Our regional museum service runs activity tables and shops in its science centres, and buys through open tender.
We need a wooden toy scorpion that walks on battery power, for children of six and over.

1. Supply 2,000 a year, assembled and ready to run once cells are fitted.
2. It must read as a scorpion from above and from the side: claws, limbs, eyes and a raised tail. It must fit a display box of 250 x 225 x 140 mm (length, width, height).
3. Mass with cells: 170 g at most.
4. It walks by itself, head first, on smooth hard floors, for as long as a set of cells lasts.
5. It runs on 3 V from AA alkaline cells (IEC LR6), with a drive input of 0.75 W, for 7 hours a set.
6. A child starts and stops it with one finger. A light at the front shows that it is on.
7. Children will touch and hold the moving parts. These must not trap or hurt a finger. With the motion blocked, no surface within reach may warm by more than 45 K.
8. Nothing that a child can grip may come off or break at a pull of 90 N. There must be no sharp points.
9. Children will pick it up by the tail, and it must bear this.
10. An adult changes the cells with one common hand tool. No screw or small piece may come loose while it is open, and it must close only the right way round.
11. Reversed cells or a short circuit must do no harm.
12. It is used indoors, in dry rooms of up to 35 °C.

**Design reasoning**

## What the brief asks of the drive

At the 170 g limit the toy weighs 1.67 N. A child may hold the mechanism still with the switch on, so both the force on a finger and the heat in a blocked motor count. These two needs decide how it walks.

| Choice | Option | At the brief's limits | Verdict |
|---|---|---|---|
| Gait | Geared motor, cranked legs | 3.1 mN m stalled x 60:1 x 50% = 93 mN m, or 9 N on a finger at a 10 mm crank; gaps open and close at every leg | Loses, though it would hold its direction |
| | Fixed legs, shaken by an unbalanced rotor | 3.1 mN m / 37 mm = 0.08 N on a finger | Chosen |
| Unbalance | Metal half-disc of 14 mm radius | 8.2 g for 49 g mm; a hard edge that needs a guard | Lost to the arm, but must now replace it (item 7) |
| | Small weight on a soft arm | 1.06 g at 37 mm | Chosen to run without a guard, which item 7 overturns |
| Cells | End to end | 2 x 50.5 = 101 mm, plus contacts | Loses: case and base grow past 100 mm |
| | Side by side | 58 mm square case | Chosen |

## A stack under a flat animal

A square plywood base carries six legs, the motor and a battery case. The flat scorpion lies on the case as its cover. The motor stands upright in the base's front edge, 24 mm ahead of the middle, shaft down. The arm turns between base and floor, about 15 mm clear of the nearest leg.

The silhouette is freehand: 174 x 200 mm in 2 mm plywood. Its limbs are for show, and the six 4 mm legs below do the walking. The tail is a separate upright piece.

## Shake to unload the feet

The weight is an M3 x 8 screw with a thin nut: 1.06 g x 37 mm = 39 g mm. Foam and strap add 10, so the unbalance is 49 g mm. At 2,400 rpm (251 rad/s) the force is 49e-6 x 251² = 3.1 N.

The weight turns about 32 mm above the floor. With the feet gripping, the tipping moment is 3.1 x 32 = 99 N mm. The centre of mass lies roughly 25 mm behind the front feet, so a 170 g toy resists with 1.67 x 25 = 42 N mm. Feet that grip therefore unload in turn and the toy hops. But such grip takes 3.1 / 1.67 = 1.9 times the weight, more than a smooth floor gives, so the feet also slide. How far they then unload must be worked out for the new rotor, and tested.

I estimate that air, bushes and floor take 1.25 mN m. The motor is a type 300 can, 4,500 rpm free and 3.1 mN m stalled. That gives 4,500 x (1 - 1.25/3.1) = 2,690 rpm with 3 V at its terminals, and about 2,400 after losses in cells, fuse and switch. It works at twice its best-efficiency torque of 0.6 mN m, which costs efficiency and brush life. No reducer is needed.

The motor's own bushes carry the arm. The hub sits 0.5 mm from the front bush, so the force acts about 6 mm out: 3.1 x 6 = 19 N mm, or 24 MPa in the 2 mm shaft.

## An arm meant for a finger to stop

The arm is 5 mm EVA foam, stretched over the knurled neck of a brass hub. Foam alone would tear at 90 N. A 0.8 mm PET strap under it ties hub to weight. At the hub eye it has (9 - 4.2) x 0.8 = 3.84 mm², so 90 N gives 23 MPa, against about 55 MPa at yield. A riveted end and a washer hold the strap, and an M2 set screw locks the hub.

## Six feet on one plane

Each leg has a tenon that seats on the floor of a 4 mm deep mortise in the 8 mm base. That floor sets the foot's height. If one foot takes all the weight and the sideways shake, the leg's bend sees 1.67 x 29 + 3.1 x 46 = 191 N mm. The section there is 4.7 x 4 mm, so the stress is 13 MPa, a third of the 40 MPa at which birch plywood snaps. The shake comes 40 times a second, so fatigue must still be worked out, for the nylon legs that item 8 calls for.

## Picking it up by the tail

The tail is forked over the back edge of the body plate and glued. Its lower cheek runs 12 mm forward. Held level by the tail, the toy loads the cheek's tip with 1.67 x 62 / 12 = 8.6 N, which gives about 11.5 MPa in the cheek.

## Pieces and processes at 2,000 a year

| Piece | Material | Process | What it asks of the shape |
|---|---|---|---|
| Body plate, tail, legs | Plywood 2 and 4 mm | Laser; plate varnished | Flat outlines, slots for joints |
| Base | Plywood 8 mm | Routed | All cuts from the underside, round slot ends |
| Rings | Plywood 5 mm | Laser, then counterbored | Plain discs |
| Case tray and lid | ABS | Injection moulding | 1° draft; openings run up to the seam, so no slides |
| Arm | EVA foam | Laser | Straight outline |
| Strap | PET | Laser | Rounded necks |
| Hub | Brass C260 | Turned, cross-drilled, riveted | Steps along one axis, an end that can be spread |
| Switch board | FR4 1.2 mm | Etched, populated | 12 mm wide, to lie low between the cells |

Motor, cells, contacts, switch, lamp, connectors, eyes and fasteners are bought.

## Current and leads

The path is cells, resettable fuse, switch, then motor and lamp in parallel. The lamp takes (3 - 2) V / 100 ohm = 10 mA. The fuse holds 0.30 A at 40 °C and trips by 0.75 A. Reversed cells drive current through the motor's freewheel diode and trip it.

The three plugs all differ, so none fits another's socket. The motor's leads pass under the rear cell, through a notch in the tray and along the base's left ledge. A cable tie behind the notch stops a pull from reaching the board.

## Assembly and changing cells

Legs are glued in from below. The tray, with inserts, contacts and pull ribbons fitted, is screwed to the base by its two rear screws. The board follows with two more, then motor, lamp, arm, plugs and cells.

Body plate, tail, eyes, lid and rings form one cover, held by two M2.5 screws with a 2 mm hex key. It lifts off over the button and the lamp, which stay with the tray. Clips inside the lid keep the screws in the cover. They leave their inserts after 5.5 mm and can rise 8 mm. A 6.8 mm tongue on the lid drops into the lead notch. The wrong way round it stands on the tray's rim, and with the cover level the screws cannot reach their inserts.

## Check against the brief

1. Volume: met; 2,000 / 250 = 8 a working day, and only tray and lid need moulds.
2. Form: met, with claws, limbs, eyes and a raised tail. Size: met, 224 x 200 x 124 mm in a box of 250 x 225 x 140 mm.
3. Mass: met on estimate, 145 g of the 170 g allowed.
4. Head first for a whole set: missed. I expect it to shuffle backward below about 2.7 V, which alkaline cells reach early in their life. Even on fresh cells the direction must be tested. A step-up converter must hold the rotor's speed as the cells fade; run time, fuse, blocked heat and reversed cells must be worked out anew. I expect the walk to reverse near 2.6 N at 145 g, so near 2.6 x 170 / 145 = 3.05 N if the changes use up the mass limit. That is too close to 3.1 N, and the unbalance must grow.
5. Supply: 3 V met; 3 x 0.25 = 0.75 W on estimate. Seven hours at 0.26 A need 1.8 Ah, to be tested. With the speed held by a converter of 85% efficiency they are missed: 0.75 x 7 / 0.85 = 6.2 Wh, where two AA cells give some 4 to 5 Wh at that load. Drive and lamp must then run on 4 x 0.85 / 7 = 0.49 W, and the buyer must be asked whether less than 0.75 W will do. The present rotor takes 1.25 mN m x 251 rad/s = 0.31 W at the shaft alone; whether the smaller one of item 7 walks on so little is to be tested.
6. One-finger switch: met. The button takes about 2 N, more than the toy's 1.4 N weight, so pressed from the side it would slide the toy away. It therefore stands up through lid and body plate, between the feet, and the finger presses the toy onto the floor. Light: seen from above, but missed at the front. In the case's front wall the head would hide the lamp from above, so it stands on a post of the tray, behind the eyes. Its round end rises 2.6 mm above the plate. But it is 111 - 24 = 87 mm behind the claws' tips, and only about 25 mm ahead of the toy's middle. It must come up through the head, between the eyes, from a bracket outside the tray's front wall, so that the cover still lifts off.
7. Fingers: to be tested. The blocked push is 0.08 N, but the weight passes at 9.3 m/s and its screw stands 1.5 mm below the nut. Blocked, the motor can should warm by about 36 K, also to be tested. A closed guard must keep fingers off the rotor and take the pull of item 8 in its place. As the arm needs a guard too, the half-disc must replace it: at 14 mm radius against 42 mm, its guard is a third as wide.
8. Pull: missed at the open motor leads, which part near 0.13 mm² x 220 MPa = 29 N. Missed too across the tips of legs and tail, which snap near 13 and 16 N at 40 MPa. The strap bears 90 N, but that pull can tear the foam and would bend the 2 mm shaft (90 x 8.6 / 0.785 = 990 MPa). The hub's grip on the shaft, the eyes and the push-on switch cap are to be tested. Only friction holds the cap, so it needs a flange under the lid. Sharp corners of the silhouette are rounded to 0.6 mm; the sting and feet end in flats, to be tested.
9. Tail lift: met, 11.5 MPa, and roughly twice that with the arm running, against 40 MPa.
10. Cell change: met with the cover level; whether one screw can start in a reversed, tilted cover is to be tested. If it can, a second tongue must hold up that end too.
11. Faults: met beyond the fuse; missed ahead of it, where a short between the cell leads is not covered. The fuse must move into the link between the cells.
12. Room heat: to be tested. Fresh cells give 0.28 A against the 0.30 A that the fuse holds at 40 °C, and the closed case runs warmer than the room. The fuse chosen for the converter must hold the running current at the case's own temperature.

The pull in item 8 is missed by most at the show limbs. The narrowest is 6.5 x 2 mm and 45 mm long, and about 4 N across its tip would snap it at 40 MPa. Limbs, claws, legs and tail need a tough sheet that bends instead, such as nylon: 90 / (6.5 x 2) = 7 MPa along the narrowest. Glue grips nylon poorly, so legs, tail and eyes must be held by more than glue. The motor leads need a cover.

## Still too frail for a child's pull

The model that follows has none of these changes yet, and all of them hold up its release. They must fit in the 25 g left under the mass limit, the walk on nylon legs must be tested, and the buyer asked whether it still counts as wooden.

design.py (build123d, millimetres) builds the pieces and their assembly, and ends with product, the parts list, where each made piece names the folder of its shop programs. Its other words: bodies: what moves as one, the first standing still; joins: how the copies of a body hold; joints: a tree, each at 0 in the pose drawn; holds_by: the pair that keeps a setting, or hand, or load; flexible: thin and springy; cables: drawn only; order: each copy with the way it comes from, and how far; show: about six seconds of the product at work; set: formed after fitting; yearly: how many are made in a year; spec: the ratings, loads, sizes and flows of such a product; drives: what moves each axis. Part 1 of 2:

FILE: design.py
"""Plywood walking scorpion: an unbalanced arm on an upright motor shakes it along on six fixed legs.

+x points to the tail; the origin is on the floor under the middle of the battery case.
"""
import math
from collections import namedtuple

from build123d import *


# Base
BASE_W = 63
BASE_T = 8
BASE_Z = 44  # floor to its underside
DECK_Z = BASE_Z + BASE_T
PLAY = 0.3  # in glued slots and loose seats
PILOT_D = 1.6  # for the 2.2 mm tapping screws
BASE_LEAD_IN = 0.5  # round the mortises and the motor's seat, on the underside

# Legs, alike left and right: x of each root on the base's edge, and its splay toward the tail
LEG_T = 4
LEG_ROOTS = [(-19, -13), (0, 2), (25, 26)]
HAUNCH_L = 4  # the root's full height; its end sets how far the leg stands out
TENON_L, TENON_H = 14, 4  # seats on the floor of its mortise, which sets the foot's height
TENON_LEAD = 0.8
MORTISE_W = LEG_T + 0.2
# out from the base's edge, up from the floor
LEG_OUTLINE = [
    (-TENON_L, BASE_Z), (17, BASE_Z), (36, 26), (40, 4), (45.5, 0), (46.5, 0),  # inner edge and foot
    (41.5, 29), (20.5, 48.5), (4, 49.5), (4, DECK_Z),  # outer edge and shoulder
    (TENON_LEAD - HAUNCH_L, DECK_Z), (-HAUNCH_L, DECK_Z - TENON_LEAD),  # haunch
    (-HAUNCH_L, BASE_Z + TENON_H), (-TENON_L, BASE_Z + TENON_H),  # tenon
]

# Battery case: tray and lid meet at half height; heights count from the tray's underside
CASE_W = 58
CASE_HALF_H = 10
CASE_R, CASE_EDGE_R = 1.5, 0.8
ROOM_R, ROOM_EDGE_R = 0.9, 0.5
WALL = 1.5
DRAFT = 1
RIB_T = 1.1
RIB_DRAFT = 0.5
NOTCH_DRAFT = 4
ROOM_W = CASE_W - 2 * WALL
SEAM_Z = DECK_Z + CASE_HALF_H
POST_X = 24  # the two body screws
POST_D = 7
INSERT_D, INSERT_L = 3.5, 5  # the hole for a heat-set insert M2.5
POST_HOLE_D = 2.9  # clearance for M2.5
LEAD_IN = 0.3
STANDOFF_D = 5
TAPPING_HOLE_D = 2.4
BOARD_SCREWS = [(0, -10.5), (0, 10.5)]
REAR_SCREWS = [(23.5, -13), (23.5, 13)]
LOCATOR_AT, LOCATOR_W, LOCATOR_DROP, LOCATOR_PLAY = 24, 1.6, 1.5, 0.15  # lid ribs that enter the tray
# The motor's leads are laid into a notch from above. A tongue on the lid closes it, and keys the lid
LEAD_NOTCH_X, LEAD_NOTCH_W, LEAD_NOTCH_H, TONGUE_L = 22.2, 3.2, 1.7, 6.8
PIN_WINDOW_W = 2.4  # through the floor, under the board's pins

# Captive body screws: an E-clip on each waist keeps screws, rings, body plate and lid together
BODY_SCREW_D, BODY_SCREW_L, BODY_THREAD_L, WAIST_D = 2.5, 20, 4.5, 1.9
CLIP_D, CLIP_T, CLIP_GAP = 4.5, 0.5, 1.64  # DIN 6799 1.9
CLIP_ROOM_D = CLIP_D + PLAY  # up the lid's posts: the screws can rise 8 mm, and leave their inserts after 5.5

# Cells: IEC LR6 (AA), crosswise, one each side of the board
CELL_D, CELL_L = 14.3, 50.3
CELL_X, CELL_H = 13, 10.2  # the leads pass underneath
CRADLE_Y, CRADLE_W, CRADLE_H, CRADLE_PLAY = 14, 12, 3, 0.15
CELL_LIFT = 0.5  # room between a cell and the lid's ribs
CONTACT_W, CONTACT_T, CONTACT_FOLD = 11, 0.4, 1
BARB_BITE, BARB_L = 0.2, 1.5  # a barb on each edge of a contact digs into its guide
CONTACT_Y = 27.15  # back of a contact plate, clear of the lid's wall
CONTACT_PIP = 1
CONTACT_TAG_H = 6.6  # above the cell's axis
GUIDE_W, GUIDE_LAP, GUIDE_LIP = 2.3, 1.2, 1.05  # the lips stay clear of the longest cell
CELL_TIP_Y = CONTACT_Y - CONTACT_T - CONTACT_PIP
SPRING_FITTED = CONTACT_Y - CONTACT_T + CELL_TIP_Y - CELL_L  # 8 long when free
SPRING_WIRE, SPRING_BITE = 0.5, 0.2  # 1 N a mm, so 6 N on the cell
RIBBON_W, RIBBON_T, RIBBON_Y = 6, 0.15, 8  # one under each cell, to pull it out by
RIBBON_FOOT, RIBBON_TAIL = 9.5, 6  # glued to the floor; laid over the cell

# Switch board
BOARD_W, BOARD_L, BOARD_T, BOARD_R = 12, 51, 1.2, 1
STANDOFF_H = 3.3
BOARD_TOP_H = STANDOFF_H + BOARD_T
PIN_D, PIN_HOLE_D, PIN_L = 0.5, 0.75, 3.4  # solder tails of the switch and of JST PH
# A header's body stands "end" past its last pin and "offset" beside their row; "mated" is its height with the plug in
Series = namedtuple("Series", "pitch end width height offset floor mated tail hole_d")
PH = Series(pitch=2, end=1.95, width=4.5, height=6, offset=0.55, floor=1.5, mated=8, tail=PIN_L, hole_d=PIN_HOLE_D)  # JST PH
ZH = Series(pitch=1.5, end=1.5, width=3.5, height=4.5, offset=0.45, floor=1, mated=5.6, tail=2.7, hole_d=0.7)  # JST ZH
PLUG_GRIP = 0.06
CELL_SOCKET_Y, MOTOR_SOCKET_Y, LAMP_SOCKET_Y = 18.5, -3.5, 4.5
# Series and ways: no two connectors are alike, so each plug mates with its own socket only. The motor leaves its middle way empty.
CELL_CONNECTOR, MOTOR_CONNECTOR, LAMP_CONNECTOR = (PH, 2), (PH, 3), (ZH, 2)

# Latching push switch, upright under the white button, which stands up through lid and body plate
SWITCH_W, SWITCH_H = 7, 7
SWITCH_Y = -18  # middle of its body
SWITCH_PITCH, SWITCH_ROWS = 2.5, 3.2
STEM_W, STEM_OUT = 2.8, 12.5
SWITCH_TRAVEL, SWITCH_LATCH = 2.5, 1.5
SWITCH_FLOOR = 2  # under the pressed stem
BUTTON_D, BUTTON_H, BUTTON_SOCKET = 8, 5.5, 3.6
BUTTON_HOLE_D = BUTTON_D + 2 * PLAY
BUTTON_Z = DECK_Z + BOARD_TOP_H + SWITCH_H + STEM_OUT - BUTTON_SOCKET  # when pressed, still above the motor's leads

# Lamp: 5 mm LED glued upright on a post of the tray; only its round end stands above the body plate
LAMP_D, LAMP_X, LAMP_Y, LAMP_H = 5, -23.9, 9, 17  # up to the top of its flange
LAMP_FLANGE_D, LAMP_FLANGE_T, LAMP_RIB_L = 5.8, 1, 6.5
LAMP_LEAD_PITCH, LAMP_LEAD_L = 2.54, 10
LAMP_HOLE_D = 5.5

# Motor: type 300 can, shaft down
MOTOR_X = -24
MOTOR_D, MOTOR_L = 24.4, 12.3
MOTOR_SEAT_D = MOTOR_D + PLAY
MOTOR_BOSS_D, MOTOR_BOSS_H, MOTOR_BUMP_H = 6, 1.2, 0.5
MOTOR_CAP_D, MOTOR_CAP_T = 23.4, 1  # end cap, set into the can's back
SHAFT_D, SHAFT_L = 2, 8
MOTOR_FACE_Z = DECK_Z - MOTOR_BUMP_H - MOTOR_L
BLOCK_X, BLOCK_L, BLOCK_W, BLOCK_H = -7, 4, 6, 2.2  # terminal block on its back; it lies against the tray's wall and clocks the motor
BLOCK_PITCH = 1.8  # of the two leads that it grips
MOTOR_TAP_X, MOTOR_TAP_D, MOTOR_TAP_L = 8.5, 2, 3  # left empty, as the can is glued

# Unbalanced arm
ARM_W, ARM_T, ARM_REACH = 10, 5, 42
ARM_HEEL = 12
ARM_ANGLE = 156.5
WEIGHT_R = 37
WEIGHT_HOLE_D = 3.6  # the least that the laser cuts in this sheet
FOAM_SINK = 0.8  # the screw's head and the hub's collar squeeze the foam
# A limp strap under the foam ties the weight to the hub: it bears 200 N, where a toy is pulled with 90
STRAP_W, STRAP_T, STRAP_EYE_D, STRAP_PLAY = 5, 0.8, 9, 0.2
WEIGHT_SCREW_D, WEIGHT_SCREW_L, NUT_AF, NUT_T = 3, 8, 5.5, 1.5  # ISO 7045 M3, ISO 4035

# Hub: a collar with a set screw, a knurled neck for the foam, and an end that is riveted over strap and washer
COLLAR_D, COLLAR_T = 8, 3.5
NECK_D, NECK_L = 5.4, ARM_T - FOAM_SINK
NECK_GRIP = 0.6  # the foam's hole is so much smaller
WASHER_D, WASHER_BORE, WASHER_T = 9, 4.3, 0.8  # ISO 7089 M4
RIVET_D, RIVET_L, RIVET_HEAD_D, RIVET_HEAD_H = 4, STRAP_T + WASHER_T, 5.6, 0.6
HUB_BORE = 2.05  # slides on the motor's shaft
SET_SCREW_D, SET_SCREW_L = 2, 3  # ISO 4026 M2
HUB_GAP = 0.5  # to the motor's front bush, set before the screw is tightened
HUB_Z = MOTOR_FACE_Z - MOTOR_BOSS_H - HUB_GAP - COLLAR_T
ARM_Z = HUB_Z - NECK_L

# Body plate
BODY_T = 2
BODY_Z = DECK_Z + 2 * CASE_HALF_H
BACK_Z = BODY_Z + BODY_T
RUMP_X = 62.5
TAIL_T, TAIL_SLOT_L = 4, 5
RUMP_HOLE, RUMP_HOLE_D = (50, 6), 2.2
TIP_ANGLE, TIP_R = 100, 0.6  # points sharper than this are blunted for a child's hand
RING_D, RING_H = 8.6, 5
RING_BORE_D, HEAD_D, HEAD_H = 2.9, 4.5, 2.5  # ISO 4762 M2.5
RING_RECESS_D = HEAD_D + PLAY
EYE_D, EYE_H, EYE_BACK_T, PUPIL_D = 14, 3, 0.5, 8.8
EYE_X, EYE_PITCH, HEAD_Y = -50.5, 21.5, -0.5

# Outlines run from corner to corner; a pair of points is an arc through the first to the second.
# The animal is drawn freehand, so its left and right differ.
LEFT_FLANK = [(RUMP_X, -10), ((46.5, -12), (26, -16.5)), ((16.5, -20.5), (5.5, -23))]
LEFT_LIMBS = [
    (36, -37), (38.5, -86), ((36.5, -91.5), (32.5, -94.5)), ((30.5, -90), (29.5, -83)), (26.5, -40.5), (-1.5, -30),
    (20.5, -46), (22.5, -90.5), ((21, -93), (18.5, -94.5)), ((16.5, -91), (15.5, -85)), (12, -49.5), (-14, -31.5),
    (-5.5, -42.5), (-3, -83), ((-4.5, -86), (-7.5, -88)), ((-8.5, -85.5), (-9, -82)), (-12, -44), (-27.5, -31),
]
LEFT_CLAW = [
    (-30, -38.5), (-38.5, -53.5), ((-49, -59.5), (-61, -63)), (-82, -64.5), ((-90, -62.5), (-97.5, -58.5)),
    ((-106, -47.5), (-111.5, -34)), (-95, -38.5), (-111.5, -25),
    ((-97, -22.5), (-83, -29)), (-67, -45.5), (-49.5, -42.5), (-47.5, -27),
]
HEAD = [((-58.5, -17), (-65.5, -4.5)), (-52.5, -3.5), (-52.5, 2.5), (-65.5, 3.5), ((-61.5, 14.5), (-52.5, 22.5))]
RIGHT_CLAW = [
    (-58.5, 28.5), ((-62.5, 36), (-65.5, 43.5)), (-78, 40), (-78, 32), ((-85, 19.5), (-96, 12)), (-94, 24.5), (-109.5, 13),
    ((-108, 30.5), (-100.5, 46.5)), (-90, 55.5), ((-74, 61), (-57.5, 61)), (-41, 45), ((-35.5, 37.5), (-31.5, 30)),
]
RIGHT_LIMBS = [
    (-23, 45), (-24.5, 63), (-27.5, 81), ((-23.5, 80.5), (-20.5, 76)), ((-17.5, 62), (-16.5, 49)), (-21, 31.5),
    (-2, 55.5), (-6, 87), ((-6, 91.5), (-5, 95)), ((-1, 92.5), (1.5, 87.5)), (6.5, 56), (-8, 32.5),
    (17.5, 54), (18, 99), ((18.5, 103), (20, 105.5)), ((24, 102), (26, 94)), (26.5, 85), (26.5, 51), (0, 27),
]
RIGHT_FLANK = [(6.5, 26.5), ((23.5, 20), (39.5, 12.5)), (49.5, 10.5), (RUMP_X, 10.5)]
BODY_OUTLINE = LEFT_FLANK + LEFT_LIMBS + LEFT_CLAW + HEAD + RIGHT_CLAW + RIGHT_LIMBS + RIGHT_FLANK

# Tail: back from the bottom of its slot, up from the middle of the body plate
TAIL_X = RUMP_X - TAIL_SLOT_L
FORK_L, TAIL_ROOT_H = 2, 7
JAW_L, JAW_H = 12, 5  # the fork's long lower cheek carries the toy when it is lifted by the tail
TAIL_OUTLINE = [
    (-FORK_L, 0), (-JAW_L, 0), (-JAW_L, -JAW_H / 2), (0, -JAW_H), (7, -TAIL_ROOT_H / 2), (9, -2.5), (30.5, -2),
    ((42.5, 6.5), (51, 16.5)), ((55, 33), (48.5, 50.5)), (46.5, 50.5),  # outer edge
    (43, 46.5), ((39.5, 46), (37.5, 49.5)), (36, 49.5), ((39, 43), (46, 41.5)),  # sting
    ((48.5, 30), (46, 18.5)), ((38.5, 10), (28.5, TAIL_ROOT_H / 2)), (-FORK_L, TAIL_ROOT_H / 2),  # inner edge
]

# Leads
LEAD_D, LEAD_BEND, LEAD_PITCH = 1.1, 3.5, 1.2
# Cable tie 2.5 x 100 round the motor leads: it stops a pull on them behind their notch
TIE_W, TIE_T, TIE_HEAD_L, TIE_HEAD_W, TIE_HEAD_H = 2.5, 1, 5, 4.7, 3.6
TIE_R = (LEAD_PITCH + LEAD_D) / 2
TIE_Y, TIE_H = -24.8, 2.4

UP = (Align.CENTER, Align.CENTER, Align.MIN)
DOWN = (Align.CENTER, Align.CENTER, Align.MAX)
POSTS = [(-POST_X, 0), (POST_X, 0)]
SWITCH_PINS = [(x * SWITCH_ROWS / 2, y * SWITCH_PITCH) for x in (-1, 1) for y in (-1, 0, 1)]
CELL_SOCKET = Location((0, CELL_SOCKET_Y, 0))
MOTOR_SOCKET = Location((0, MOTOR_SOCKET_Y, 0), (0, 0, 90))
LAMP_SOCKET = Location((0, LAMP_SOCKET_Y, 0), (0, 0, 90))
SET_SCREW = Location((0, COLLAR_D / 2, COLLAR_T / 2), (-90, 0, 0))
# On the base's edge, x pointing out along the leg: the left three, then the right three
LEG_PLACES = [Location((x, side * BASE_W / 2, 0), (0, 0, side * (90 - splay))) for side in (-1, 1) for x, splay in LEG_ROOTS]


def profile(outline):
    """The face inside an outline of lines and arcs."""
    with BuildSketch() as face:
        with BuildLine():
            here = outline[0]
            for step in outline[1:] + outline[:1]:
                if isinstance(step[0], tuple):
                    ThreePointArc(here, *step)
                    here = step[1]
                else:
                    Line(here, step)
                    here = step
        make_face()
    return face.sketch


def tips(face):
    """The corners that fill less than TIP_ANGLE of a small circle round them."""
    with BuildSketch(mode=Mode.PRIVATE) as disc:
        Circle(1)
    return [v for v in face.vertices() if (face & disc.sketch.moved(Pos(v))).area < math.radians(TIP_ANGLE) / 2]


def socket_pins(series, ways):
    return [((k - (ways - 1) / 2) * series.pitch, 0) for k in range(ways)]


def socket_length(series, ways):
    return (ways - 1) * series.pitch + 2 * series.end


# What is soldered through the board: its place, its pins and their holes
SOCKETS = [(CELL_SOCKET, *CELL_CONNECTOR), (MOTOR_SOCKET, *MOTOR_CONNECTOR), (LAMP_SOCKET, *LAMP_CONNECTOR)]
PIN_GROUPS = [(Pos(0, SWITCH_Y), SWITCH_PINS, PIN_HOLE_D),
              *[(place, socket_pins(series, ways), series.hole_d) for place, series, ways in SOCKETS]]


# ---------------------------------------------------------------- wooden pieces

def make_body_plate():
    with BuildPart() as plate:
        with BuildSketch():
            animal = add(profile(BODY_OUTLINE))
            fillet(tips(animal), TIP_R)
            with Locations((RUMP_X, 0)):
                Rectangle(2 * TAIL_SLOT_L, TAIL_T + PLAY, mode=Mode.SUBTRACT)
            with Locations(*POSTS):
                Circle(POST_HOLE_D / 2, mode=Mode.SUBTRACT)
            with Locations(RUMP_HOLE):
                Circle(RUMP_HOLE_D / 2, mode=Mode.SUBTRACT)
            with Locations((0, SWITCH_Y)):
                Circle(BUTTON_HOLE_D / 2, mode=Mode.SUBTRACT)
            with Locations((LAMP_X, LAMP_Y)):
                Circle(LAMP_HOLE_D / 2, mode=Mode.SUBTRACT)
        extrude(amount=BODY_T, dir=(0, 0, 1))
    return plate.part


def make_tail():
    with BuildPart() as tail:
        with BuildSketch():
            add(profile(TAIL_OUTLINE))
            with Locations((-JAW_L, 0)):
                Rectangle(2 * JAW_L, BODY_T + PLAY, mode=Mode.SUBTRACT)
        extrude(amount=TAIL_T / 2, both=True)
    return tail.part


def make_leg():
    with BuildPart() as leg:
        extrude(profile(LEG_OUTLINE), amount=LEG_T / 2, both=True)
    return leg.part


def make_base():
    # the haunch's corners stop in the slot's round end
    slot_l = HAUNCH_L - math.sqrt(MORTISE_W**2 - LEG_T**2) / 2
    seat_r = MOTOR_SEAT_D / 2
    with BuildPart() as base:
        with BuildSketch():
            Rectangle(BASE_W, BASE_W)
            with Locations((MOTOR_X, 0)):
                Circle(seat_r, mode=Mode.SUBTRACT)
            with Locations(*LEG_PLACES):
                SlotCenterToCenter(2 * slot_l, MORTISE_W, mode=Mode.SUBTRACT)
        extrude(amount=BASE_T)
        # mortises in the underside, and the lead-ins for legs and motor
        for place in LEG_PLACES:
            for width, depth, taper in ((MORTISE_W, TENON_H, 0), (MORTISE_W + 2 * BASE_LEAD_IN, BASE_LEAD_IN, 45)):
                with BuildSketch(place):
                    SlotCenterToCenter(2 * TENON_L, width)
                extrude(amount=depth, taper=taper, mode=Mode.SUBTRACT)
        with Locations((MOTOR_X, 0)):
            Cone(seat_r + BASE_LEAD_IN, seat_r, BASE_LEAD_IN, align=UP, mode=Mode.SUBTRACT)
        with Locations(*BOARD_SCREWS, *REAR_SCREWS):
            Hole(PILOT_D / 2)
    return base.part


def make_ring():
    with BuildPart() as ring:
        Cylinder(RING_D / 2, RING_H, align=UP)
        with Locations((0, 0, RING_H)):
            CounterBoreHole(RING_BORE_D / 2, RING_RECESS_D / 2, HEAD_H)
    return ring.part


# ---------------------------------------------------------------- battery case

def drafted_block(width, floor, corner_r, edge_r):
    with BuildPart() as block:
        with BuildSketch(Plane.XY.offset(CASE_HALF_H)):
            RectangleRounded(width, width, corner_r)
        extrude(amount=floor - CASE_HALF_H, taper=DRAFT)
        fillet(block.faces().sort_by(Axis.Z)[0].edges(), edge_r)
    return block.part


def case_skin():
    """The outside of tray and lid alike, from z = 0 to the seam."""
    return drafted_block(CASE_W, 0, CASE_R, CASE_EDGE_R)


def case_shell():
    """What tray and lid share: walls and the two screw posts."""
    with BuildPart() as shell:
        add(case_skin())
        add(drafted_block(ROOM_W, WALL, ROOM_R, ROOM_EDGE_R), mode=Mode.SUBTRACT)
        with BuildSketch(Plane.XY.offset(WALL)):
            with Locations(*POSTS):
                Circle(POST_D / 2)
        extrude(amount=CASE_HALF_H - WALL, taper=RIB_DRAFT)
        with BuildSketch(Plane.XY.offset(WALL)):  # webs join the posts to the walls
            with GridLocations(ROOM_W - 2, 0, 2, 1):
                Rectangle(3, POST_D - 2)
        extrude(amount=CASE_HALF_H - WALL, taper=RIB_DRAFT)
    return shell.part


def lamp_post():
    """Two crossed ribs, one of them between the lamp's legs, back its flange against a finger's push."""
    with BuildPart() as post:
        for x, length, width in ((-ROOM_W / 2 - 0.3 + LAMP_RIB_L / 2, LAMP_RIB_L, RIB_T), (LAMP_X - 1.5, RIB_T, LAMP_D)):
            with BuildSketch(Plane.XY.offset(WALL)):
                with Locations((x, LAMP_Y)):
                    Rectangle(length, width)
            extrude(amount=LAMP_H - LAMP_FLANGE_T - WALL, taper=RIB_DRAFT)
        with Locations((-ROOM_W / 2, LAMP_Y, CASE_HALF_H - PLAY)):  # room for the lid's wall
            Box(2, LAMP_D, LAMP_H, align=UP, mode=Mode.SUBTRACT)
    return post.part


def cradles(axis_h):
    """Four ribs, hollowed to the two cells."""
    with BuildPart() as ribs:
        with BuildSketch(Plane.XY.offset(WALL)):
            with GridLocations(2 * CELL_X, 2 * CRADLE_Y, 2, 2):
                Rectangle(CRADLE_W, RIB_T)
        extrude(amount=CRADLE_H, taper=RIB_DRAFT)
        with Locations(*[Location((x, 0, axis_h + CRADLE_PLAY), (90, 0, 0)) for x in (-CELL_X, CELL_X)]):
            Cylinder(CELL_D / 2 + CRADLE_PLAY, CASE_W, mode=Mode.SUBTRACT)
    return ribs.part


def lead_notch():
    """For the motor's leads: open to the seam, through the tray's left wall."""
    with BuildPart() as notch:
        with BuildSketch(Plane.XY.offset(LEAD_NOTCH_H)):
            with Locations((LEAD_NOTCH_X, (WALL - CASE_W) / 2)):
                Rectangle(LEAD_NOTCH_W, WALL + 1)
        extrude(amount=CASE_HALF_H + 1 - LEAD_NOTCH_H, taper=-NOTCH_DRAFT)
    return notch.part


def make_case_tray():
    guide_x = CONTACT_W / 2 - GUIDE_LAP + GUIDE_W / 2
    contacts = [(x * CELL_X, y * (CONTACT_Y - CONTACT_FOLD / 2)) for x in (-1, 1) for y in (-1, 1)]
    with BuildPart() as tray:
        add(case_shell())
        add([cradles(CELL_H), lamp_post()])
        # two slotted guides hold each contact plate against the wall
        with BuildSketch(Plane.XY.offset(WALL)):
            with Locations(*contacts), GridLocations(2 * guide_x, 0, 2, 1):
                Rectangle(GUIDE_W, CONTACT_FOLD + 2 * GUIDE_LIP)
        extrude(amount=CASE_HALF_H - WALL, taper=RIB_DRAFT)
        with BuildSketch(Plane.XY.offset(CELL_H - CONTACT_W / 2)):
            with Locations(*contacts):
                Rectangle(CONTACT_W + PLAY, CONTACT_FOLD)
        extrude(amount=CONTACT_W, taper=-RIB_DRAFT, mode=Mode.SUBTRACT)
        # standoffs for the four screws into the base
        for screws, height in ((BOARD_SCREWS, STANDOFF_H), (REAR_SCREWS, BOARD_TOP_H)):
            with Locations(*screws):
                Cone(STANDOFF_D / 2, STANDOFF_D / 2 - 0.1, height, align=UP)
                Cone(TAPPING_HOLE_D / 2, TAPPING_HOLE_D / 2 + 0.05, height, align=UP, mode=Mode.SUBTRACT)
        # insert seats, with room under them for the screws' tips
        with Locations(Plane.XY.offset(CASE_HALF_H)), Locations(*POSTS):
            Cone(INSERT_D / 2 - 0.05, INSERT_D / 2, INSERT_L, align=DOWN, mode=Mode.SUBTRACT)
            Cone(POST_HOLE_D / 2 - 0.1, POST_HOLE_D / 2, CASE_HALF_H - WALL, align=DOWN, mode=Mode.SUBTRACT)
            Cone(INSERT_D / 2 - 0.1, INSERT_D / 2 + LEAD_IN, LEAD_IN + 0.1, align=DOWN, mode=Mode.SUBTRACT)
        # windows in the floor for the tie's strap, and for the board's pins, which end 1.1 mm or more above the base
        with BuildSketch():
            with Locations((LEAD_NOTCH_X, TIE_Y)):
                Rectangle(2 * (TIE_R + TIE_T) + PLAY, TIE_W + 2 * PLAY)
            for place, pins, _ in PIN_GROUPS:
                last_x, last_y = max(pins)
                with Locations(place):
                    RectangleRounded(2 * last_x + PIN_WINDOW_W, 2 * last_y + PIN_WINDOW_W, ROOM_R)
        extrude(amount=WALL, taper=-DRAFT, mode=Mode.SUBTRACT)
        add(lead_notch(), mode=Mode.SUBTRACT)
    return tray.part


def make_case_lid():
    """Built open side up, like the tray, so that the left wall is at +y."""
    edge = ROOM_W / 2 - LOCATOR_PLAY
    locators = [Rot(0, 0, angle) * Pos(edge, side * LOCATOR_AT) for angle, side in ((0, -1), (0, 1), (90, 1), (180, -1), (180, 1), (270, -1))]
    spread = 2 * math.tan(math.radians(NOTCH_DRAFT))
    tongue_w = LEAD_NOTCH_W + (CASE_HALF_H - LEAD_NOTCH_H) * spread - 2 * PLAY
    with BuildPart() as lid:
        add(case_shell())
        add(cradles(2 * CASE_HALF_H - CELL_H - CELL_LIFT))
        # six ribs stand proud of the seam and centre the lid in the tray
        for start, top, out in ((WALL, CASE_HALF_H, 0.8), (CASE_HALF_H, CASE_HALF_H + LOCATOR_DROP, 0)):
            shrink = (start - WALL) * math.tan(math.radians(RIB_DRAFT))
            with BuildSketch(Plane.XY.offset(start)):
                with Locations(*locators), Locations(((out - LOCATOR_W + shrink) / 2, 0)):
                    Rectangle(LOCATOR_W + out - shrink, RIB_T + 0.3 - 2 * shrink)
            extrude(amount=top - start, taper=RIB_DRAFT if out else NOTCH_DRAFT)
        # the tongue fills the lead notch; the wrong way round it stands on the tray's rim and holds the lid open
        for rise in (0, TONGUE_L):
            with BuildSketch(Plane.XY.offset(CASE_HALF_H + rise)):
                with Locations((LEAD_NOTCH_X, (CASE_W - WALL) / 2)):
                    Rectangle(tongue_w - rise * spread, WALL - 2 * rise * math.tan(math.radians(DRAFT)))
        loft()
        with Locations(*POSTS):
            Cone(POST_HOLE_D / 2, POST_HOLE_D / 2 + 0.05, WALL, align=UP, mode=Mode.SUBTRACT)
        with Locations(Plane.XY.offset(WALL)), Locations(*POSTS):
            Cone(CLIP_ROOM_D / 2, CLIP_ROOM_D / 2 + 0.08, CASE_HALF_H - WALL, align=UP, mode=Mode.SUBTRACT)
        # button and lamp pass through
        for x, y, hole_d in ((0, SWITCH_Y, BUTTON_HOLE_D), (LAMP_X, LAMP_Y, LAMP_HOLE_D)):
            with Locations((x, -y)):
                Cone(hole_d / 2, hole_d / 2 + 0.05, WALL, align=UP, mode=Mode.SUBTRACT)
    return lid.part


def make_switch_board():
    with BuildPart() as board:
        with BuildSketch():
            RectangleRounded(BOARD_W, BOARD_L, BOARD_R)
            with Locations(*BOARD_SCREWS):
                Circle(TAPPING_HOLE_D / 2, mode=Mode.SUBTRACT)
            for place, pins, hole_d in PIN_GROUPS:
                with Locations(place), Locations(*pins):
                    Circle(hole_d / 2, mode=Mode.SUBTRACT)
        extrude(amount=BOARD_T)
    return board.part


# ---------------------------------------------------------------- rotor

def make_arm():
    with BuildPart() as arm:
        with BuildSketch():
            with Locations(((ARM_REACH - ARM_HEEL) / 2, 0)):
                Rectangle(ARM_REACH + ARM_HEEL, ARM_W)
            Circle((NECK_D - NECK_GRIP) / 2, mode=Mode.SUBTRACT)
            with Locations((WEIGHT_R, 0)):
                Circle(WEIGHT_HOLE_D / 2, mode=Mode.SUBTRACT)
        extrude(amount=ARM_T)
    return arm.part


def make_arm_strap():
    with BuildPart() as strap:
        with BuildSketch() as outline:
            Rectangle(WEIGHT_R, STRAP_W, align=(Align.MIN, Align.CENTER))
            with Locations((0, 0), (WEIGHT_R, 0)):
                Circle(STRAP_EYE_D / 2)
            fillet([v for v in outline.vertices() if math.isclose(abs(v.Y), STRAP_W / 2)], STRAP_W)
            Circle((RIVET_D + STRAP_PLAY) / 2, mode=Mode.SUBTRACT)
            with Locations((WEIGHT_R, 0)):
                Circle((WEIGHT_SCREW_D + STRAP_PLAY) / 2, mode=Mode.SUBTRACT)
        extrude(amount=STRAP_T)
    return strap.part


def hub_with_end(end_d, end_l):
    """The collar's underside at z = 0; the neck is knurled, and the set screw comes from +y."""
    with BuildPart() as hub:
        Cylinder(COLLAR_D / 2, COLLAR_T, align=UP)
        Cylinder(NECK_D / 2, NECK_L, align=DOWN)
        Cylinder(RIVET_D / 2, NECK_L + RIVET_L, align=DOWN)
        with Locations((0, 0, -NECK_L - RIVET_L)):
            Cylinder(end_d / 2, end_l, align=DOWN)
        chamfer(hub.faces().sort_by(Axis.Z)[0].edges(), LEAD_IN)
        Hole(HUB_BORE / 2)
        chamfer(hub.faces().sort_by(Axis.Z)[-1].edges(), LEAD_IN)
        with Locations(SET_SCREW):
            Cylinder(SET_SCREW_D / 2, COLLAR_D / 2, align=DOWN, mode=Mode.SUBTRACT)
    return hub.part


def make_arm_hub():
    return hub_with_end(RIVET_HEAD_D, RIVET_HEAD_H)


# ---------------------------------------------------------------- bought pieces

def make_motor():
    """Front face at z = 0, the shaft toward -z."""
    with BuildPart() as can:
        Cylinder(MOTOR_D / 2, MOTOR_L, align=UP)
        fillet(can.faces().sort_by(Axis.Z)[0].edges(), 0.9)
        chamfer(can.faces().sort_by(Axis.Z)[-1].edges(), LEAD_IN)
        with Locations((0, 0, MOTOR_L)):
            Cylinder(MOTOR_CAP_D / 2, MOTOR_CAP_T, align=DOWN, mode=Mode.SUBTRACT)
        Cylinder(MOTOR_BOSS_D / 2, MOTOR_BOSS_H, align=DOWN)
        Cylinder(MOTOR_BOSS_D / 2, MOTOR_L + MOTOR_BUMP_H, align=UP)  # rear bush
        with Locations((0, 0, -MOTOR_BOSS_H)):
            Cylinder(SHAFT_D / 2 + 0.02, MOTOR_L + MOTOR_BOSS_H, align=UP, mode=Mode.SUBTRACT)
        with GridLocations(2 * MOTOR_TAP_X, 0, 2, 1):
            Cylinder(MOTOR_TAP_D / 2, MOTOR_TAP_L, align=UP, mode=Mode.SUBTRACT)
    return can.part


def make_motor_terminals():
    """The end cap with its terminal block."""
    with BuildPart() as cap:
        with Locations((0, 0, MOTOR_L)):
            Cylinder(MOTOR_CAP_D / 2, MOTOR_CAP_T, align=DOWN)
        Hole(MOTOR_BOSS_D / 2)
        with Locations((BLOCK_X, 0, MOTOR_L)):
            Box(BLOCK_L, BLOCK_W, BLOCK_H, align=UP)
    return cap.part


def make_motor_shaft():
    with BuildPart() as shaft:
        with Locations((0, 0, -SHAFT_L)):
            Cylinder(SHAFT_D / 2, SHAFT_L + MOTOR_L - 0.1, align=UP)
        chamfer(shaft.faces().sort_by(Axis.Z)[0].edges(), 0.2)
    return shaft.part


def make_eye_back():
    with BuildPart() as back:
        Cylinder(EYE_D / 2, EYE_BACK_T, align=UP)
    return back.part


def make_eye_pupil():
    with BuildPart() as pupil:
        with Locations((0, 0, EYE_BACK_T)):
            Cylinder(PUPIL_D / 2, 0.6, align=UP)
    return pupil.part


def make_eye_dome():
    film = 0.3
    with BuildPart() as dome:
        with BuildSketch(Plane.XZ.shift_origin((0, 0, EYE_BACK_T))):
            Ellipse(EYE_D / 2 - film, EYE_H - EYE_BACK_T)
            Ellipse(EYE_D / 2 - 2 * film, EYE_H - EYE_BACK_T - film, mode=Mode.SUBTRACT)
            Rectangle(EYE_D, EYE_H, align=Align.MIN, mode=Mode.INTERSECT)
        revolve(axis=Axis.Z)
    return dome.part


def make_cell():
    with BuildPart() as cell:
        Cylinder(CELL_D / 2, CELL_L - 1.2, align=UP)
        chamfer(cell.edges().filter_by(GeomType.CIRCLE), 0.4)
        Cylinder(2.55, CELL_L, align=UP)
    return cell.part


def make_cell_ribbon():
    """From the tray's floor at z = 0 round the +x side of a cell that lies along y."""
    outer = (CELL_H - WALL + CELL_D / 2 + PLAY + RIBBON_T) / 2
    with BuildPart() as ribbon:
        with BuildSketch(Plane.XZ.shift_origin((0, 0, outer))):
            Circle(outer)
            Circle(outer - RIBBON_T, mode=Mode.SUBTRACT)
            Rectangle(outer, 2 * outer, align=(Align.MAX, Align.CENTER), mode=Mode.SUBTRACT)
            for side, length in ((-1, RIBBON_FOOT), (1, RIBBON_TAIL)):
                with Locations((0, side * (outer - RIBBON_T / 2))):
                    Rectangle(length, RIBBON_T, align=(Align.MAX, Align.CENTER))
        extrude(amount=RIBBON_W / 2, both=True)
    return ribbon.part


def contact_plate():
    """Back at z = 0, solder tag toward +y; the sprung, folded edges fill the slots of the tray's guides."""
    with BuildPart() as plate:
        Box(CONTACT_W, CONTACT_W, CONTACT_T, align=UP)
        with GridLocations(CONTACT_W - CONTACT_T, 0, 2, 1):
            Box(CONTACT_T, CONTACT_W, CONTACT_FOLD, align=UP)
        with BuildSketch():
            with Locations((0, 1 - CONTACT_W / 2)):
                Trapezoid(CONTACT_W + PLAY + 2 * BARB_BITE, BARB_L, 75, rotation=180, align=(Align.CENTER, Align.MAX))
        extrude(amount=CONTACT_T)
        Box(2, CONTACT_TAG_H, CONTACT_T, align=(Align.CENTER, Align.MIN, Align.MIN))
        with Locations((0, CONTACT_TAG_H, 0)):
            Box(2, CONTACT_T, 1, align=UP)
    return plate.part


def make_plus_contact():
    with BuildPart() as contact:
        add(contact_plate())
        Cone(2.5, 1.5, CONTACT_T + CONTACT_PIP, align=UP)
    return contact.part


def make_minus_contact():
    with BuildPart() as contact:
        add(contact_plate())
    return contact.part


def make_contact_spring():
    """Conical coil on the minus contact, as the cell squeezes it."""
    turns, foot_r, tip_r = 3, 4, 1.6
    height = SPRING_FITTED + SPRING_BITE - SPRING_WIRE
    with BuildPart() as spring:
        with BuildLine() as coil:
            Helix(height / turns, height, foot_r, (0, 0, CONTACT_T + SPRING_WIRE / 2), cone_angle=-math.degrees(math.atan2(foot_r - tip_r, height)))
        with BuildSketch(Plane(coil.line @ 0, z_dir=coil.line % 0)):
            Circle(SPRING_WIRE / 2)
        sweep(path=coil.line, is_frenet=True)
    return spring.part


def make_switch():
    with BuildPart() as switch:
        Box(SWITCH_W, SWITCH_W, SWITCH_H, align=UP)
        with Locations((0, 0, SWITCH_FLOOR)):
            Box(STEM_W + 0.1, STEM_W + 0.1, SWITCH_H, align=UP, mode=Mode.SUBTRACT)
        with Locations(*SWITCH_PINS):
            Cylinder(PIN_D / 2, PIN_L, align=DOWN)
    return switch.part


def make_switch_stem():
    foot = SWITCH_FLOOR + SWITCH_TRAVEL
    with BuildPart() as stem:
        with Locations((0, 0, foot)):
            Box(STEM_W, STEM_W, SWITCH_H + STEM_OUT - foot, align=UP)
        chamfer(stem.faces().sort_by(Axis.Z)[-1].edges(), LEAD_IN)
    return stem.part


def make_button():
    with BuildPart() as button:
        Cylinder(BUTTON_D / 2, BUTTON_H, align=UP)
        fillet(button.faces().sort_by(Axis.Z)[-1].edges(), 1.5)
        Box(STEM_W, STEM_W, BUTTON_SOCKET, align=UP, mode=Mode.SUBTRACT)
    return button.part


def socket(series, ways):
    length = socket_length(series, ways)
    with BuildPart() as header:
        with Locations((0, series.offset, 0)):
            Box(length, series.width, series.height, align=UP)
        with Locations((0, series.offset, series.floor)):
            Box(length - 1, series.width - 1, series.height, align=UP, mode=Mode.SUBTRACT)
        with Locations((0, series.offset - series.width / 2, series.floor)):
            Box(1.2, 2, series.height, align=UP, mode=Mode.SUBTRACT)  # keyway
        with Locations(*socket_pins(series, ways)):
            Cylinder(PIN_D / 2, series.tail, align=DOWN)
    return header.part


def plug(series, ways):
    length = socket_length(series, ways)
    with BuildPart() as housing:
        with Locations((0, series.offset, series.floor)):
            Box(length - 1, series.width - 1 + PLUG_GRIP, series.mated - series.floor, align=UP)
        chamfer(housing.faces().sort_by(Axis.Z)[0].edges(), LEAD_IN)
        with Locations((0, series.offset + 0.7 - series.width / 2, series.floor + 1)):
            Box(1, 1.4, series.height - series.floor, align=UP)  # key
        with Locations((0, series.offset, series.mated)):
            Box(length, series.width, 1, align=DOWN)
    return housing.part


def make_cell_socket():
    return socket(*CELL_CONNECTOR)


def make_cell_plug():
    return plug(*CELL_CONNECTOR)


def make_load_socket():
    return socket(*MOTOR_CONNECTOR)


def make_load_plug():
    return plug(*MOTOR_CONNECTOR)


def make_lamp_socket():
    return socket(*LAMP_CONNECTOR)


def make_lamp_plug():
    return plug(*LAMP_CONNECTOR)


def make_lamp():
    """The flange's top at z = 0, the legs straight down."""
    with BuildPart() as lamp:
        Cylinder(LAMP_D / 2, 7.6, align=UP)
        fillet(lamp.faces().sort_by(Axis.Z)[-1].edges(), LAMP_D / 2 - 0.05)
        Cylinder(LAMP_FLANGE_D / 2, LAMP_FLANGE_T, align=DOWN)
        with GridLocations(0, LAMP_LEAD_PITCH, 1, 2):
            Box(PIN_D, PIN_D, LAMP_FLANGE_T + LAMP_LEAD_L, align=DOWN)
    return lamp.part


def screw(d, length, head_d, head_h, crown, point=None):
    """Head above z = 0, shank below."""
    with BuildPart() as blank:
        Cylinder(head_d / 2, head_h, align=UP)
        fillet(blank.faces().sort_by(Axis.Z)[-1].edges(), crown)
        Cylinder(d / 2, length, align=DOWN)
        chamfer(blank.faces().sort_by(Axis.Z)[0].edges(), point or 0.12 * d)
    return blank.part


def pan_screw(d, length, head_d, head_h, point=None):
    with BuildPart() as pan:
        add(screw(d, length, head_d, head_h, head_h / 2, point))
        with Locations((0, 0, head_h)), PolarLocations(0, 2, angular_range=180):
            Box(head_d / 2, d / 5, head_h / 2, align=DOWN, mode=Mode.SUBTRACT)
    return pan.part


def make_body_screw():
    with BuildPart() as cap:
        add(screw(BODY_SCREW_D, BODY_SCREW_L, HEAD_D, HEAD_H, 0.25))
        with BuildSketch():
            Circle(BODY_SCREW_D)
            Circle(WAIST_D / 2, mode=Mode.SUBTRACT)
        extrude(amount=BODY_THREAD_L - BODY_SCREW_L, mode=Mode.SUBTRACT)
        with BuildSketch(Plane.XY.offset(HEAD_H)):
            RegularPolygon(1, 6, major_radius=False)
        extrude(amount=-1.4, mode=Mode.SUBTRACT)
    return cap.part


def make_screw_clip():
    """Open toward +x."""
    with BuildPart() as clip:
        with BuildSketch():
            Circle(CLIP_D / 2)
            Circle(WAIST_D / 2, mode=Mode.SUBTRACT)
            Rectangle(CLIP_D, CLIP_GAP, align=(Align.MIN, Align.CENTER), mode=Mode.SUBTRACT)
        extrude(amount=CLIP_T)
    return clip.part


def make_tapping_screw():
    return pan_screw(2.2, 9.5, 4.2, 1.8, point=0.9)


def make_weight_screw():
    return pan_screw(WEIGHT_SCREW_D, WEIGHT_SCREW_L, 5.6, 2.4)


def make_weight_nut():
    with BuildPart() as nut:
        with BuildSketch():
            RegularPolygon(NUT_AF / 2, 6, major_radius=False)
            Circle(WEIGHT_SCREW_D / 2, mode=Mode.SUBTRACT)
        extrude(amount=NUT_T)
    return nut.part


def make_hub_washer():
    with BuildPart() as washer:
        Cylinder(WASHER_D / 2, WASHER_T, align=UP)
        Hole(WASHER_BORE / 2)
    return washer.part


def make_set_screw():
    with BuildPart() as grub:
        Cylinder(SET_SCREW_D / 2, SET_SCREW_L, align=DOWN)
        chamfer(grub.faces().sort_by(Axis.Z)[0].edges(), 0.24)
        with BuildSketch():
            RegularPolygon(0.45, 6, major_radius=False)
        extrude(amount=-0.8, mode=Mode.SUBTRACT)
    return grub.part


def make_lead_tie():
    """Drawn tight round two leads that run along y; the head is at -x, -z, and the tail is cut flush."""
    outer = TIE_R + TIE_T
    with BuildPart() as tie:
        with Locations((-TIE_R - TIE_T / 2, 0, -TIE_R - TIE_HEAD_H / 2)):
            Box(TIE_HEAD_L, TIE_HEAD_W, TIE_HEAD_H)
            fillet(tie.edges().filter_by(Axis.Z), TIE_HEAD_L / 5)
            fillet(tie.faces().sort_by(Axis.Z)[0].edges(), TIE_T / 3)
            Box(2 * TIE_T, TIE_W + 0.6, TIE_HEAD_H, mode=Mode.SUBTRACT)
            Box(TIE_T, TIE_W, TIE_HEAD_H)
        with BuildSketch(Plane.XZ):
            Circle(outer)
            Rectangle(outer, outer, align=Align.MAX)
            Circle(TIE_R, mode=Mode.SUBTRACT)
            Rectangle(TIE_R, TIE_R, align=Align.MAX, mode=Mode.SUBTRACT)
        extrude(amount=TIE_W / 2, both=True)
    return tie.part


def make_insert():
    with BuildPart() as insert:
        Cylinder(INSERT_D / 2, INSERT_L, align=DOWN)
        Hole(BODY_SCREW_D / 2)
    return insert.part


# ---------------------------------------------------------------- places

MOTOR = Location((MOTOR_X, 0, MOTOR_FACE_Z))
HUB = Location((MOTOR_X, 0, HUB_Z), (0, 0, ARM_ANGLE))
ARM = Location((MOTOR_X, 0, ARM_Z), (0, 0, ARM_ANGLE))
BOARD_TOP = Location((0, 0, DECK_Z + BOARD_TOP_H))
SWITCH = BOARD_TOP * Pos(0, SWITCH_Y)
CELL_Z = DECK_Z + CELL_H
LAMP_Z = DECK_Z + LAMP_H
EYES = [Location((EYE_X, HEAD_Y + side * EYE_PITCH / 2, BACK_Z)) for side in (-1, 1)]
# the front cell's plus end points to the left (-y), the rear cell's to the right
CELLS = [Location((side * CELL_X, side * (CELL_TIP_Y - CELL_L), CELL_Z), (-side * 90, 0, 0)) for side in (-1, 1)]
RIBBONS = [Rot(0, 0, angle) * Pos(CELL_X, RIBBON_Y, DECK_Z + WALL) for angle in (180, 0)]
CLIPS = [Rot(0, 0, angle) * Pos(POST_X, 0, SEAM_Z) for angle in (180, 0)]


def contact_place(x, side):
    return Plane((x, side * CONTACT_Y, CELL_Z), x_dir=(side, 0, 0), z_dir=(0, -side, 0)).location


PLUS_CONTACTS = [contact_place(side * CELL_X, side) for side in (-1, 1)]
MINUS_CONTACTS = [contact_place(side * CELL_X, -side) for side in (-1, 1)]


def lead(colour, *corners):
    """A 26 AWG lead along straight runs, rounded at each corner."""
    corners = [Vector(c) for c in corners]
    ways = [(b - a).normalized() for a, b in zip(corners, corners[1:])]
    stations = [(corners[0], ways[0])]
    for corner, before, after in zip(corners[1:], ways, ways[1:]):
        back = LEAD_BEND * math.tan(math.radians(before.get_angle(after)) / 2)
        stations += [(corner - before * back, before), (corner + after * back, after)]
    stations.append((corners[-1], ways[-1]))
    return {"d": LEAD_D, "finish": f"{colour} plastic",
            "through": [["frame", [round(v, 2) for v in at], [round(v, 3) for v in way]] for at, way in stations]}


PLUG_Z, LAMP_PLUG_Z = DECK_Z + BOARD_TOP_H + PH.mated, DECK_Z + BOARD_TOP_H + ZH.mated
TAG_Y, TAG_Z = CONTACT_Y - 0.7, CELL_Z + CONTACT_TAG_H
ARCH_Z, FLOOR_Z, LEDGE_Z = PLUG_Z + 4, DECK_Z + WALL + 0.7, DECK_Z + 0.6
DROP_X = CELL_X - CELL_D / 2 - 1
LINK_X, LINK_Y = 4.5, -26.75


def cell_link():
    """Solid wire, bent beforehand to a U that lies on the left wall, beyond the board's end."""
    half = [(CELL_X - 1, -TAG_Y, TAG_Z), (LINK_X, LINK_Y, TAG_Z), (LINK_X, LINK_Y, FLOOR_Z)]
    return lead("blue", *[(-x, y, z) for x, y, z in half], *reversed(half))


def cell_lead(colour, side):
    x = side * PH.pitch / 2
    return lead(colour, (side * (CELL_X - 1), TAG_Y, TAG_Z), (x, TAG_Y, TAG_Z), (x, CELL_SOCKET_Y, TAG_Z), (x, CELL_SOCKET_Y, PLUG_Z))


def under_cell(side, y):
    """Down between board and cell to the floor, so that the cell lifts out freely."""
    slope = 4.5
    return [(side * DROP_X, y, ARCH_Z), (side * DROP_X, y, FLOOR_Z + slope), (side * (DROP_X + slope), y, FLOOR_Z)]


def lamp_lead(colour, side):
    pin_y = LAMP_SOCKET_Y + side * ZH.pitch / 2
    y = LAMP_Y + side * LAMP_LEAD_PITCH / 2
    return lead(colour, (0, pin_y, LAMP_PLUG_Z), (0, pin_y, ARCH_Z), *under_cell(-1, y + 1), (-CELL_X - 3, y, FLOOR_Z),
                (LAMP_X, y, FLOOR_Z), (LAMP_X, y, LAMP_Z - LAMP_FLANGE_T - LAMP_LEAD_L))

def motor_lead(colour, lane, arch, y):
    """Under the rear cell, through tie and notch, along the left ledge and round the front; lane 1 is the outer one, which bows out."""
    x, pin_y, tie_z = LEAD_NOTCH_X + (lane - 0.5) * LEAD_PITCH, MOTOR_SOCKET_Y + (2 * lane - 1) * PH.pitch, DECK_Z + TIE_H
    ledge = CASE_W / 2 + 0.8 + lane * LEAD_PITCH
    slack = [(2, -ledge, LEDGE_Z), (-6, -ledge - 5, LEDGE_Z), (-18, -ledge, LEDGE_Z)]
    end_x, end_z = MOTOR_X + BLOCK_X + (0.5 - lane) * BLOCK_PITCH, MOTOR_FACE_Z + MOTOR_L + BLOCK_H * 0.7
    return lead(colour, (0, pin_y, PLUG_Z), (0, pin_y, ARCH_Z), (*arch, ARCH_Z), *under_cell(1, y), (CELL_X + 2, y, FLOOR_Z), (x, y, tie_z),
                (x, -ledge - 2 - lane / 2, tie_z), (14, -ledge, LEDGE_Z), *(slack if lane else []),
                (end_x, -ledge, LEDGE_Z), (end_x, -20, LEDGE_Z + 4), (end_x, -14, LEDGE_Z + 4), (end_x, -7, end_z), (end_x, -BLOCK_W / 2, end_z))


if __name__ == "__main__":
    base, leg, tail, body_plate, ring = make_base(), make_leg(), make_tail(), make_body_plate(), make_ring()
    case_tray, case_lid, switch_board = make_case_tray(), make_case_lid(), make_switch_board()
    arm, arm_hub, weight_screw, weight_nut = make_arm(), make_arm_hub(), make_weight_screw(), make_weight_nut()
    motor, motor_terminals, motor_shaft = make_motor(), make_motor_terminals(), make_motor_shaft()
    eye_back, eye_pupil, eye_dome = make_eye_back(), make_eye_pupil(), make_eye_dome()
    cell, plus_contact, minus_contact, contact_spring = make_cell(), make_plus_contact(), make_minus_contact(), make_contact_spring()
    switch, switch_stem, button, lamp = make_switch(), make_switch_stem(), make_button(), make_lamp()
    cell_socket, cell_plug, load_socket, load_plug = make_cell_socket(), make_cell_plug(), make_load_socket(), make_load_plug()
    body_screw, tapping_screw, insert = make_body_screw(), make_tapping_screw(), make_insert()
    lamp_socket, lamp_plug, cell_ribbon, screw_clip = make_lamp_socket(), make_lamp_plug(), make_cell_ribbon(), make_screw_clip()
    set_screw, lead_tie, arm_strap, hub_washer = make_set_screw(), make_lead_tie(), make_arm_strap(), make_hub_washer()
    assembly = Compound(children=[
        Location((0, 0, BASE_Z)) * base,  # Base-1
        *[place * Rot(90, 0, 0) * leg for place in LEG_PLACES],  # Leg
        Location((0, 0, DECK_Z)) * case_tray,  # Case tray-1
        Location((0, 0, BODY_Z), (180, 0, 0)) * case_lid,  # Case lid-1
        *[Location((x, y, SEAM_Z)) * insert for x, y in POSTS],  # Insert
        *[BOARD_TOP * Pos(x, y) * tapping_screw for x, y in REAR_SCREWS + BOARD_SCREWS],  # Tapping screw
        *[place * cell for place in CELLS],  # Cell
        *[place * cell_ribbon for place in RIBBONS],  # Cell ribbon
        *[place * plus_contact for place in PLUS_CONTACTS],  # Plus contact
        *[place * minus_contact for place in MINUS_CONTACTS],  # Minus contact
        *[place * contact_spring for place in MINUS_CONTACTS],  # Contact spring
        Location((0, 0, DECK_Z + STANDOFF_H)) * switch_board,  # Switch board-1
        SWITCH * switch,  # Switch-1
        SWITCH * switch_stem,  # Switch stem-1
        Location((0, SWITCH_Y, BUTTON_Z)) * button,  # Button-1
        BOARD_TOP * CELL_SOCKET * cell_socket,  # Cell socket-1
        BOARD_TOP * CELL_SOCKET * cell_plug,  # Cell plug-1
        BOARD_TOP * MOTOR_SOCKET * load_socket,  # Load socket-1
        BOARD_TOP * MOTOR_SOCKET * load_plug,  # Load plug-1
        BOARD_TOP * LAMP_SOCKET * lamp_socket,  # Lamp socket-1
        BOARD_TOP * LAMP_SOCKET * lamp_plug,  # Lamp plug-1
        Location((LAMP_X, LAMP_Y, LAMP_Z)) * lamp,  # Lamp-1
        MOTOR * motor,  # Motor-1
        MOTOR * motor_terminals,  # Motor terminals-1
        MOTOR * motor_shaft,  # Motor shaft-1
        Location((LEAD_NOTCH_X, TIE_Y, DECK_Z + TIE_H), (180, -90, 0)) * lead_tie,  # Lead tie-1
        HUB * arm_hub,  # Arm hub-1
        HUB * SET_SCREW * set_screw,  # Set screw, thread lock-1
        ARM * arm,  # Arm-1
        ARM * Pos(0, 0, -STRAP_T) * arm_strap,  # Arm strap-1
        ARM * Pos(0, 0, -RIVET_L) * hub_washer,  # Hub washer-1
        ARM * Pos(WEIGHT_R, 0, ARM_T - FOAM_SINK) * weight_screw,  # Weight screw, thread lock-1
        ARM * Pos(WEIGHT_R, 0, -STRAP_T) * Rot(180, 0, 0) * weight_nut,  # Weight nut-1
        Location((0, 0, BODY_Z)) * body_plate,  # Body plate-1
        Location((TAIL_X, 0, BODY_Z + BODY_T / 2), (90, 0, 0)) * tail,  # Tail-1
        *[place * eye_back for place in EYES],  # Eye back
        *[place * eye_pupil for place in EYES],  # Eye pupil
        *[place * eye_dome for place in EYES],  # Eye dome
        *[Location((x, y, BACK_Z)) * ring for x, y in POSTS],  # Ring
        *[Location((x, y, BACK_Z + RING_H - HEAD_H)) * body_screw for x, y in POSTS],  # Body screw, nylon patch
        *[place * screw_clip for place in CLIPS],  # Screw clip
    ])

MOTOR_NAME = "small brushed DC motor RF-300 with terminal block and 150 mm leads, 3 V, 4500 rpm, 0.58 A stalled"
EYE_NAME = "googly eye 14 mm, plain back"
SWITCH_NAME = "latching push switch 7 x 7 mm with long stem and round 8 mm cap, upright, DPDT, 0.5 A 30 V"
SPRING_NAME = "AA battery spring contact with barbs and solder tag, nickel-plated"
RUNNING_RPM = 2400
ABOVE, BELOW = [0, 0, 1], [0, 0, -1]

product = {
    "name": "Walking scorpion toy",
    "yearly": 2000,
    "pieces": {
        "Base": {"folder": "base", "material": "plywood", "finish": "beech"},
        "Leg": {"folder": "leg", "material": "plywood", "finish": "maple"},
        "Tail": {"folder": "tail", "material": "plywood", "finish": "maple"},
        "Body plate": {"folder": "body_plate", "material": "plywood", "finish": "#f2c27e varnished plywood"},
        "Ring": {"folder": "ring", "material": "plywood", "finish": "maple"},
        "Case tray": {"folder": "case_tray", "material": "ABS", "finish": "black plastic"},
        "Case lid": {"folder": "case_lid", "material": "ABS", "finish": "black plastic"},
        "Switch board": {"folder": "switch_board", "material": "FR4", "finish": "green plastic"},
        "Arm": {"folder": "arm", "material": "foam", "finish": "#4fd22a foam"},  # closed-cell EVA, 120 kg/m3, 45 Shore C
        "Arm strap": {"folder": "arm_strap", "material": "PET", "finish": "clear"},
        "Arm hub": {"folder": "arm_hub", "material": "brass C260", "finish": "brass", "set": True},
        "Motor": {"bought": MOTOR_NAME, "material": "steel", "finish": "zinc steel", "grams": 20.5,
                  "threads": [{"male": False, "d": MOTOR_TAP_D, "pitch": 0.4, "from": [x, 0, 0], "to": [x, 0, MOTOR_TAP_L]} for x in (-MOTOR_TAP_X, MOTOR_TAP_X)]},
        "Motor terminals": {"bought": MOTOR_NAME, "material": "PA6", "finish": "black plastic", "grams": 0.7},
        "Motor shaft": {"bought": MOTOR_NAME, "material": "steel", "finish": "steel", "grams": 0.5},
        "Eye back": {"bought": EYE_NAME, "material": "PS", "finish": "white plastic", "grams": 0.1},
        "Eye pupil": {"bought": EYE_NAME, "material": "PS", "finish": "black plastic", "grams": 0.04},
        "Eye dome": {"bought": EYE_NAME, "material": "PET", "finish": "clear", "grams": 0.06},
        "Cell": {"bought": "CELL AA", "grams": 23, "finish": "#b8342a paint"},
        "Cell ribbon": {"bought": "polyester ribbon 6 mm, hot-cut to 41 mm", "material": "fabric", "finish": "red fabric", "grams": 0.03, "flexible": True},
        "Plus contact": {"bought": "AA battery button contact with barbs and solder tag, nickel-plated", "material": "steel", "finish": "nickel", "grams": 0.5},
        "Minus contact": {"bought": SPRING_NAME, "material": "steel", "finish": "nickel", "grams": 0.45},
        "Contact spring": {"bought": SPRING_NAME, "material": "spring steel", "finish": "nickel", "grams": 0.12, "flexible": True},
        "Switch": {"bought": SWITCH_NAME, "material": "PA6", "finish": "grey plastic", "grams": 0.8},
        "Switch stem": {"bought": SWITCH_NAME, "material": "acetal (POM)", "finish": "white plastic", "grams": 0.15},
        "Button": {"bought": SWITCH_NAME, "material": "ABS", "finish": "white plastic", "grams": 0.25},
        "Cell socket": {"bought": "JST PH header B2B-PH-K, 2 A", "material": "PA6", "finish": "white plastic", "grams": 0.15},
        "Cell plug": {"bought": "JST PH plug PHR-2 with crimp contacts, 2 A", "material": "PA6", "finish": "white plastic", "grams": 0.1},
        "Load socket": {"bought": "JST PH header B3B-PH-K, 2 A", "material": "PA6", "finish": "white plastic", "grams": 0.2},
        "Load plug": {"bought": "JST PH plug PHR-3 with crimp contacts, 2 A", "material": "PA6", "finish": "white plastic", "grams": 0.15},
        "Lamp socket": {"bought": "JST ZH header B2B-ZR, 1 A", "material": "PA6", "finish": "white plastic", "grams": 0.08},
        "Lamp plug": {"bought": "JST ZH plug ZHR-2 with crimp contacts, 1 A", "material": "PA6", "finish": "white plastic", "grams": 0.06},
        "Lamp": {"bought": "red LED 5 mm, clear lens, 2 V 20 mA, legs cut to 10 mm", "material": "epoxy", "finish": "clear", "grams": 0.3},
        "Lead tie": {"bought": "cable tie 2.5 x 100, nylon, 80 N", "material": "pa66", "finish": "natural white nylon", "grams": 0.3, "flexible": True},
        "Insert": {"bought": "INSERT M2.5x5"},
        # Liquid thread lock would crack the ABS
        "Body screw, nylon patch": {"bought": "captive socket cap screw M2.5 x 20, waist 1.9, thread 4.5 long", "material": "steel", "finish": "nickel", "grams": 0.8,
                                    "threads": [{"male": True, "d": BODY_SCREW_D, "pitch": 0.45, "from": [0, 0, BODY_THREAD_L - BODY_SCREW_L], "to": [0, 0, -BODY_SCREW_L]}]},
        "Screw clip": {"bought": "DIN6799 1.9"},
        "Tapping screw": {"bought": "TAPPING 2.2x9.5"},
        "Set screw, thread lock": {"bought": "ISO4026 M2x3"},
        "Weight screw, thread lock": {"bought": "ISO7045 M3x8", "finish": "nickel"},  # a permanent grade, which needs no preload
        "Weight nut": {"bought": "ISO4035 M3"},
        "Hub washer": {"bought": "ISO7089 M4"},
    },
    "bodies": {
        "frame": ["Base-1"],
        "rotor": ["Motor shaft-1", "Arm hub-1", "Set screw, thread lock-1", "Arm-1", "Arm strap-1", "Hub washer-1",
                  "Weight screw, thread lock-1", "Weight nut-1"],
        "button": ["Switch stem-1", "Button-1"],
    },
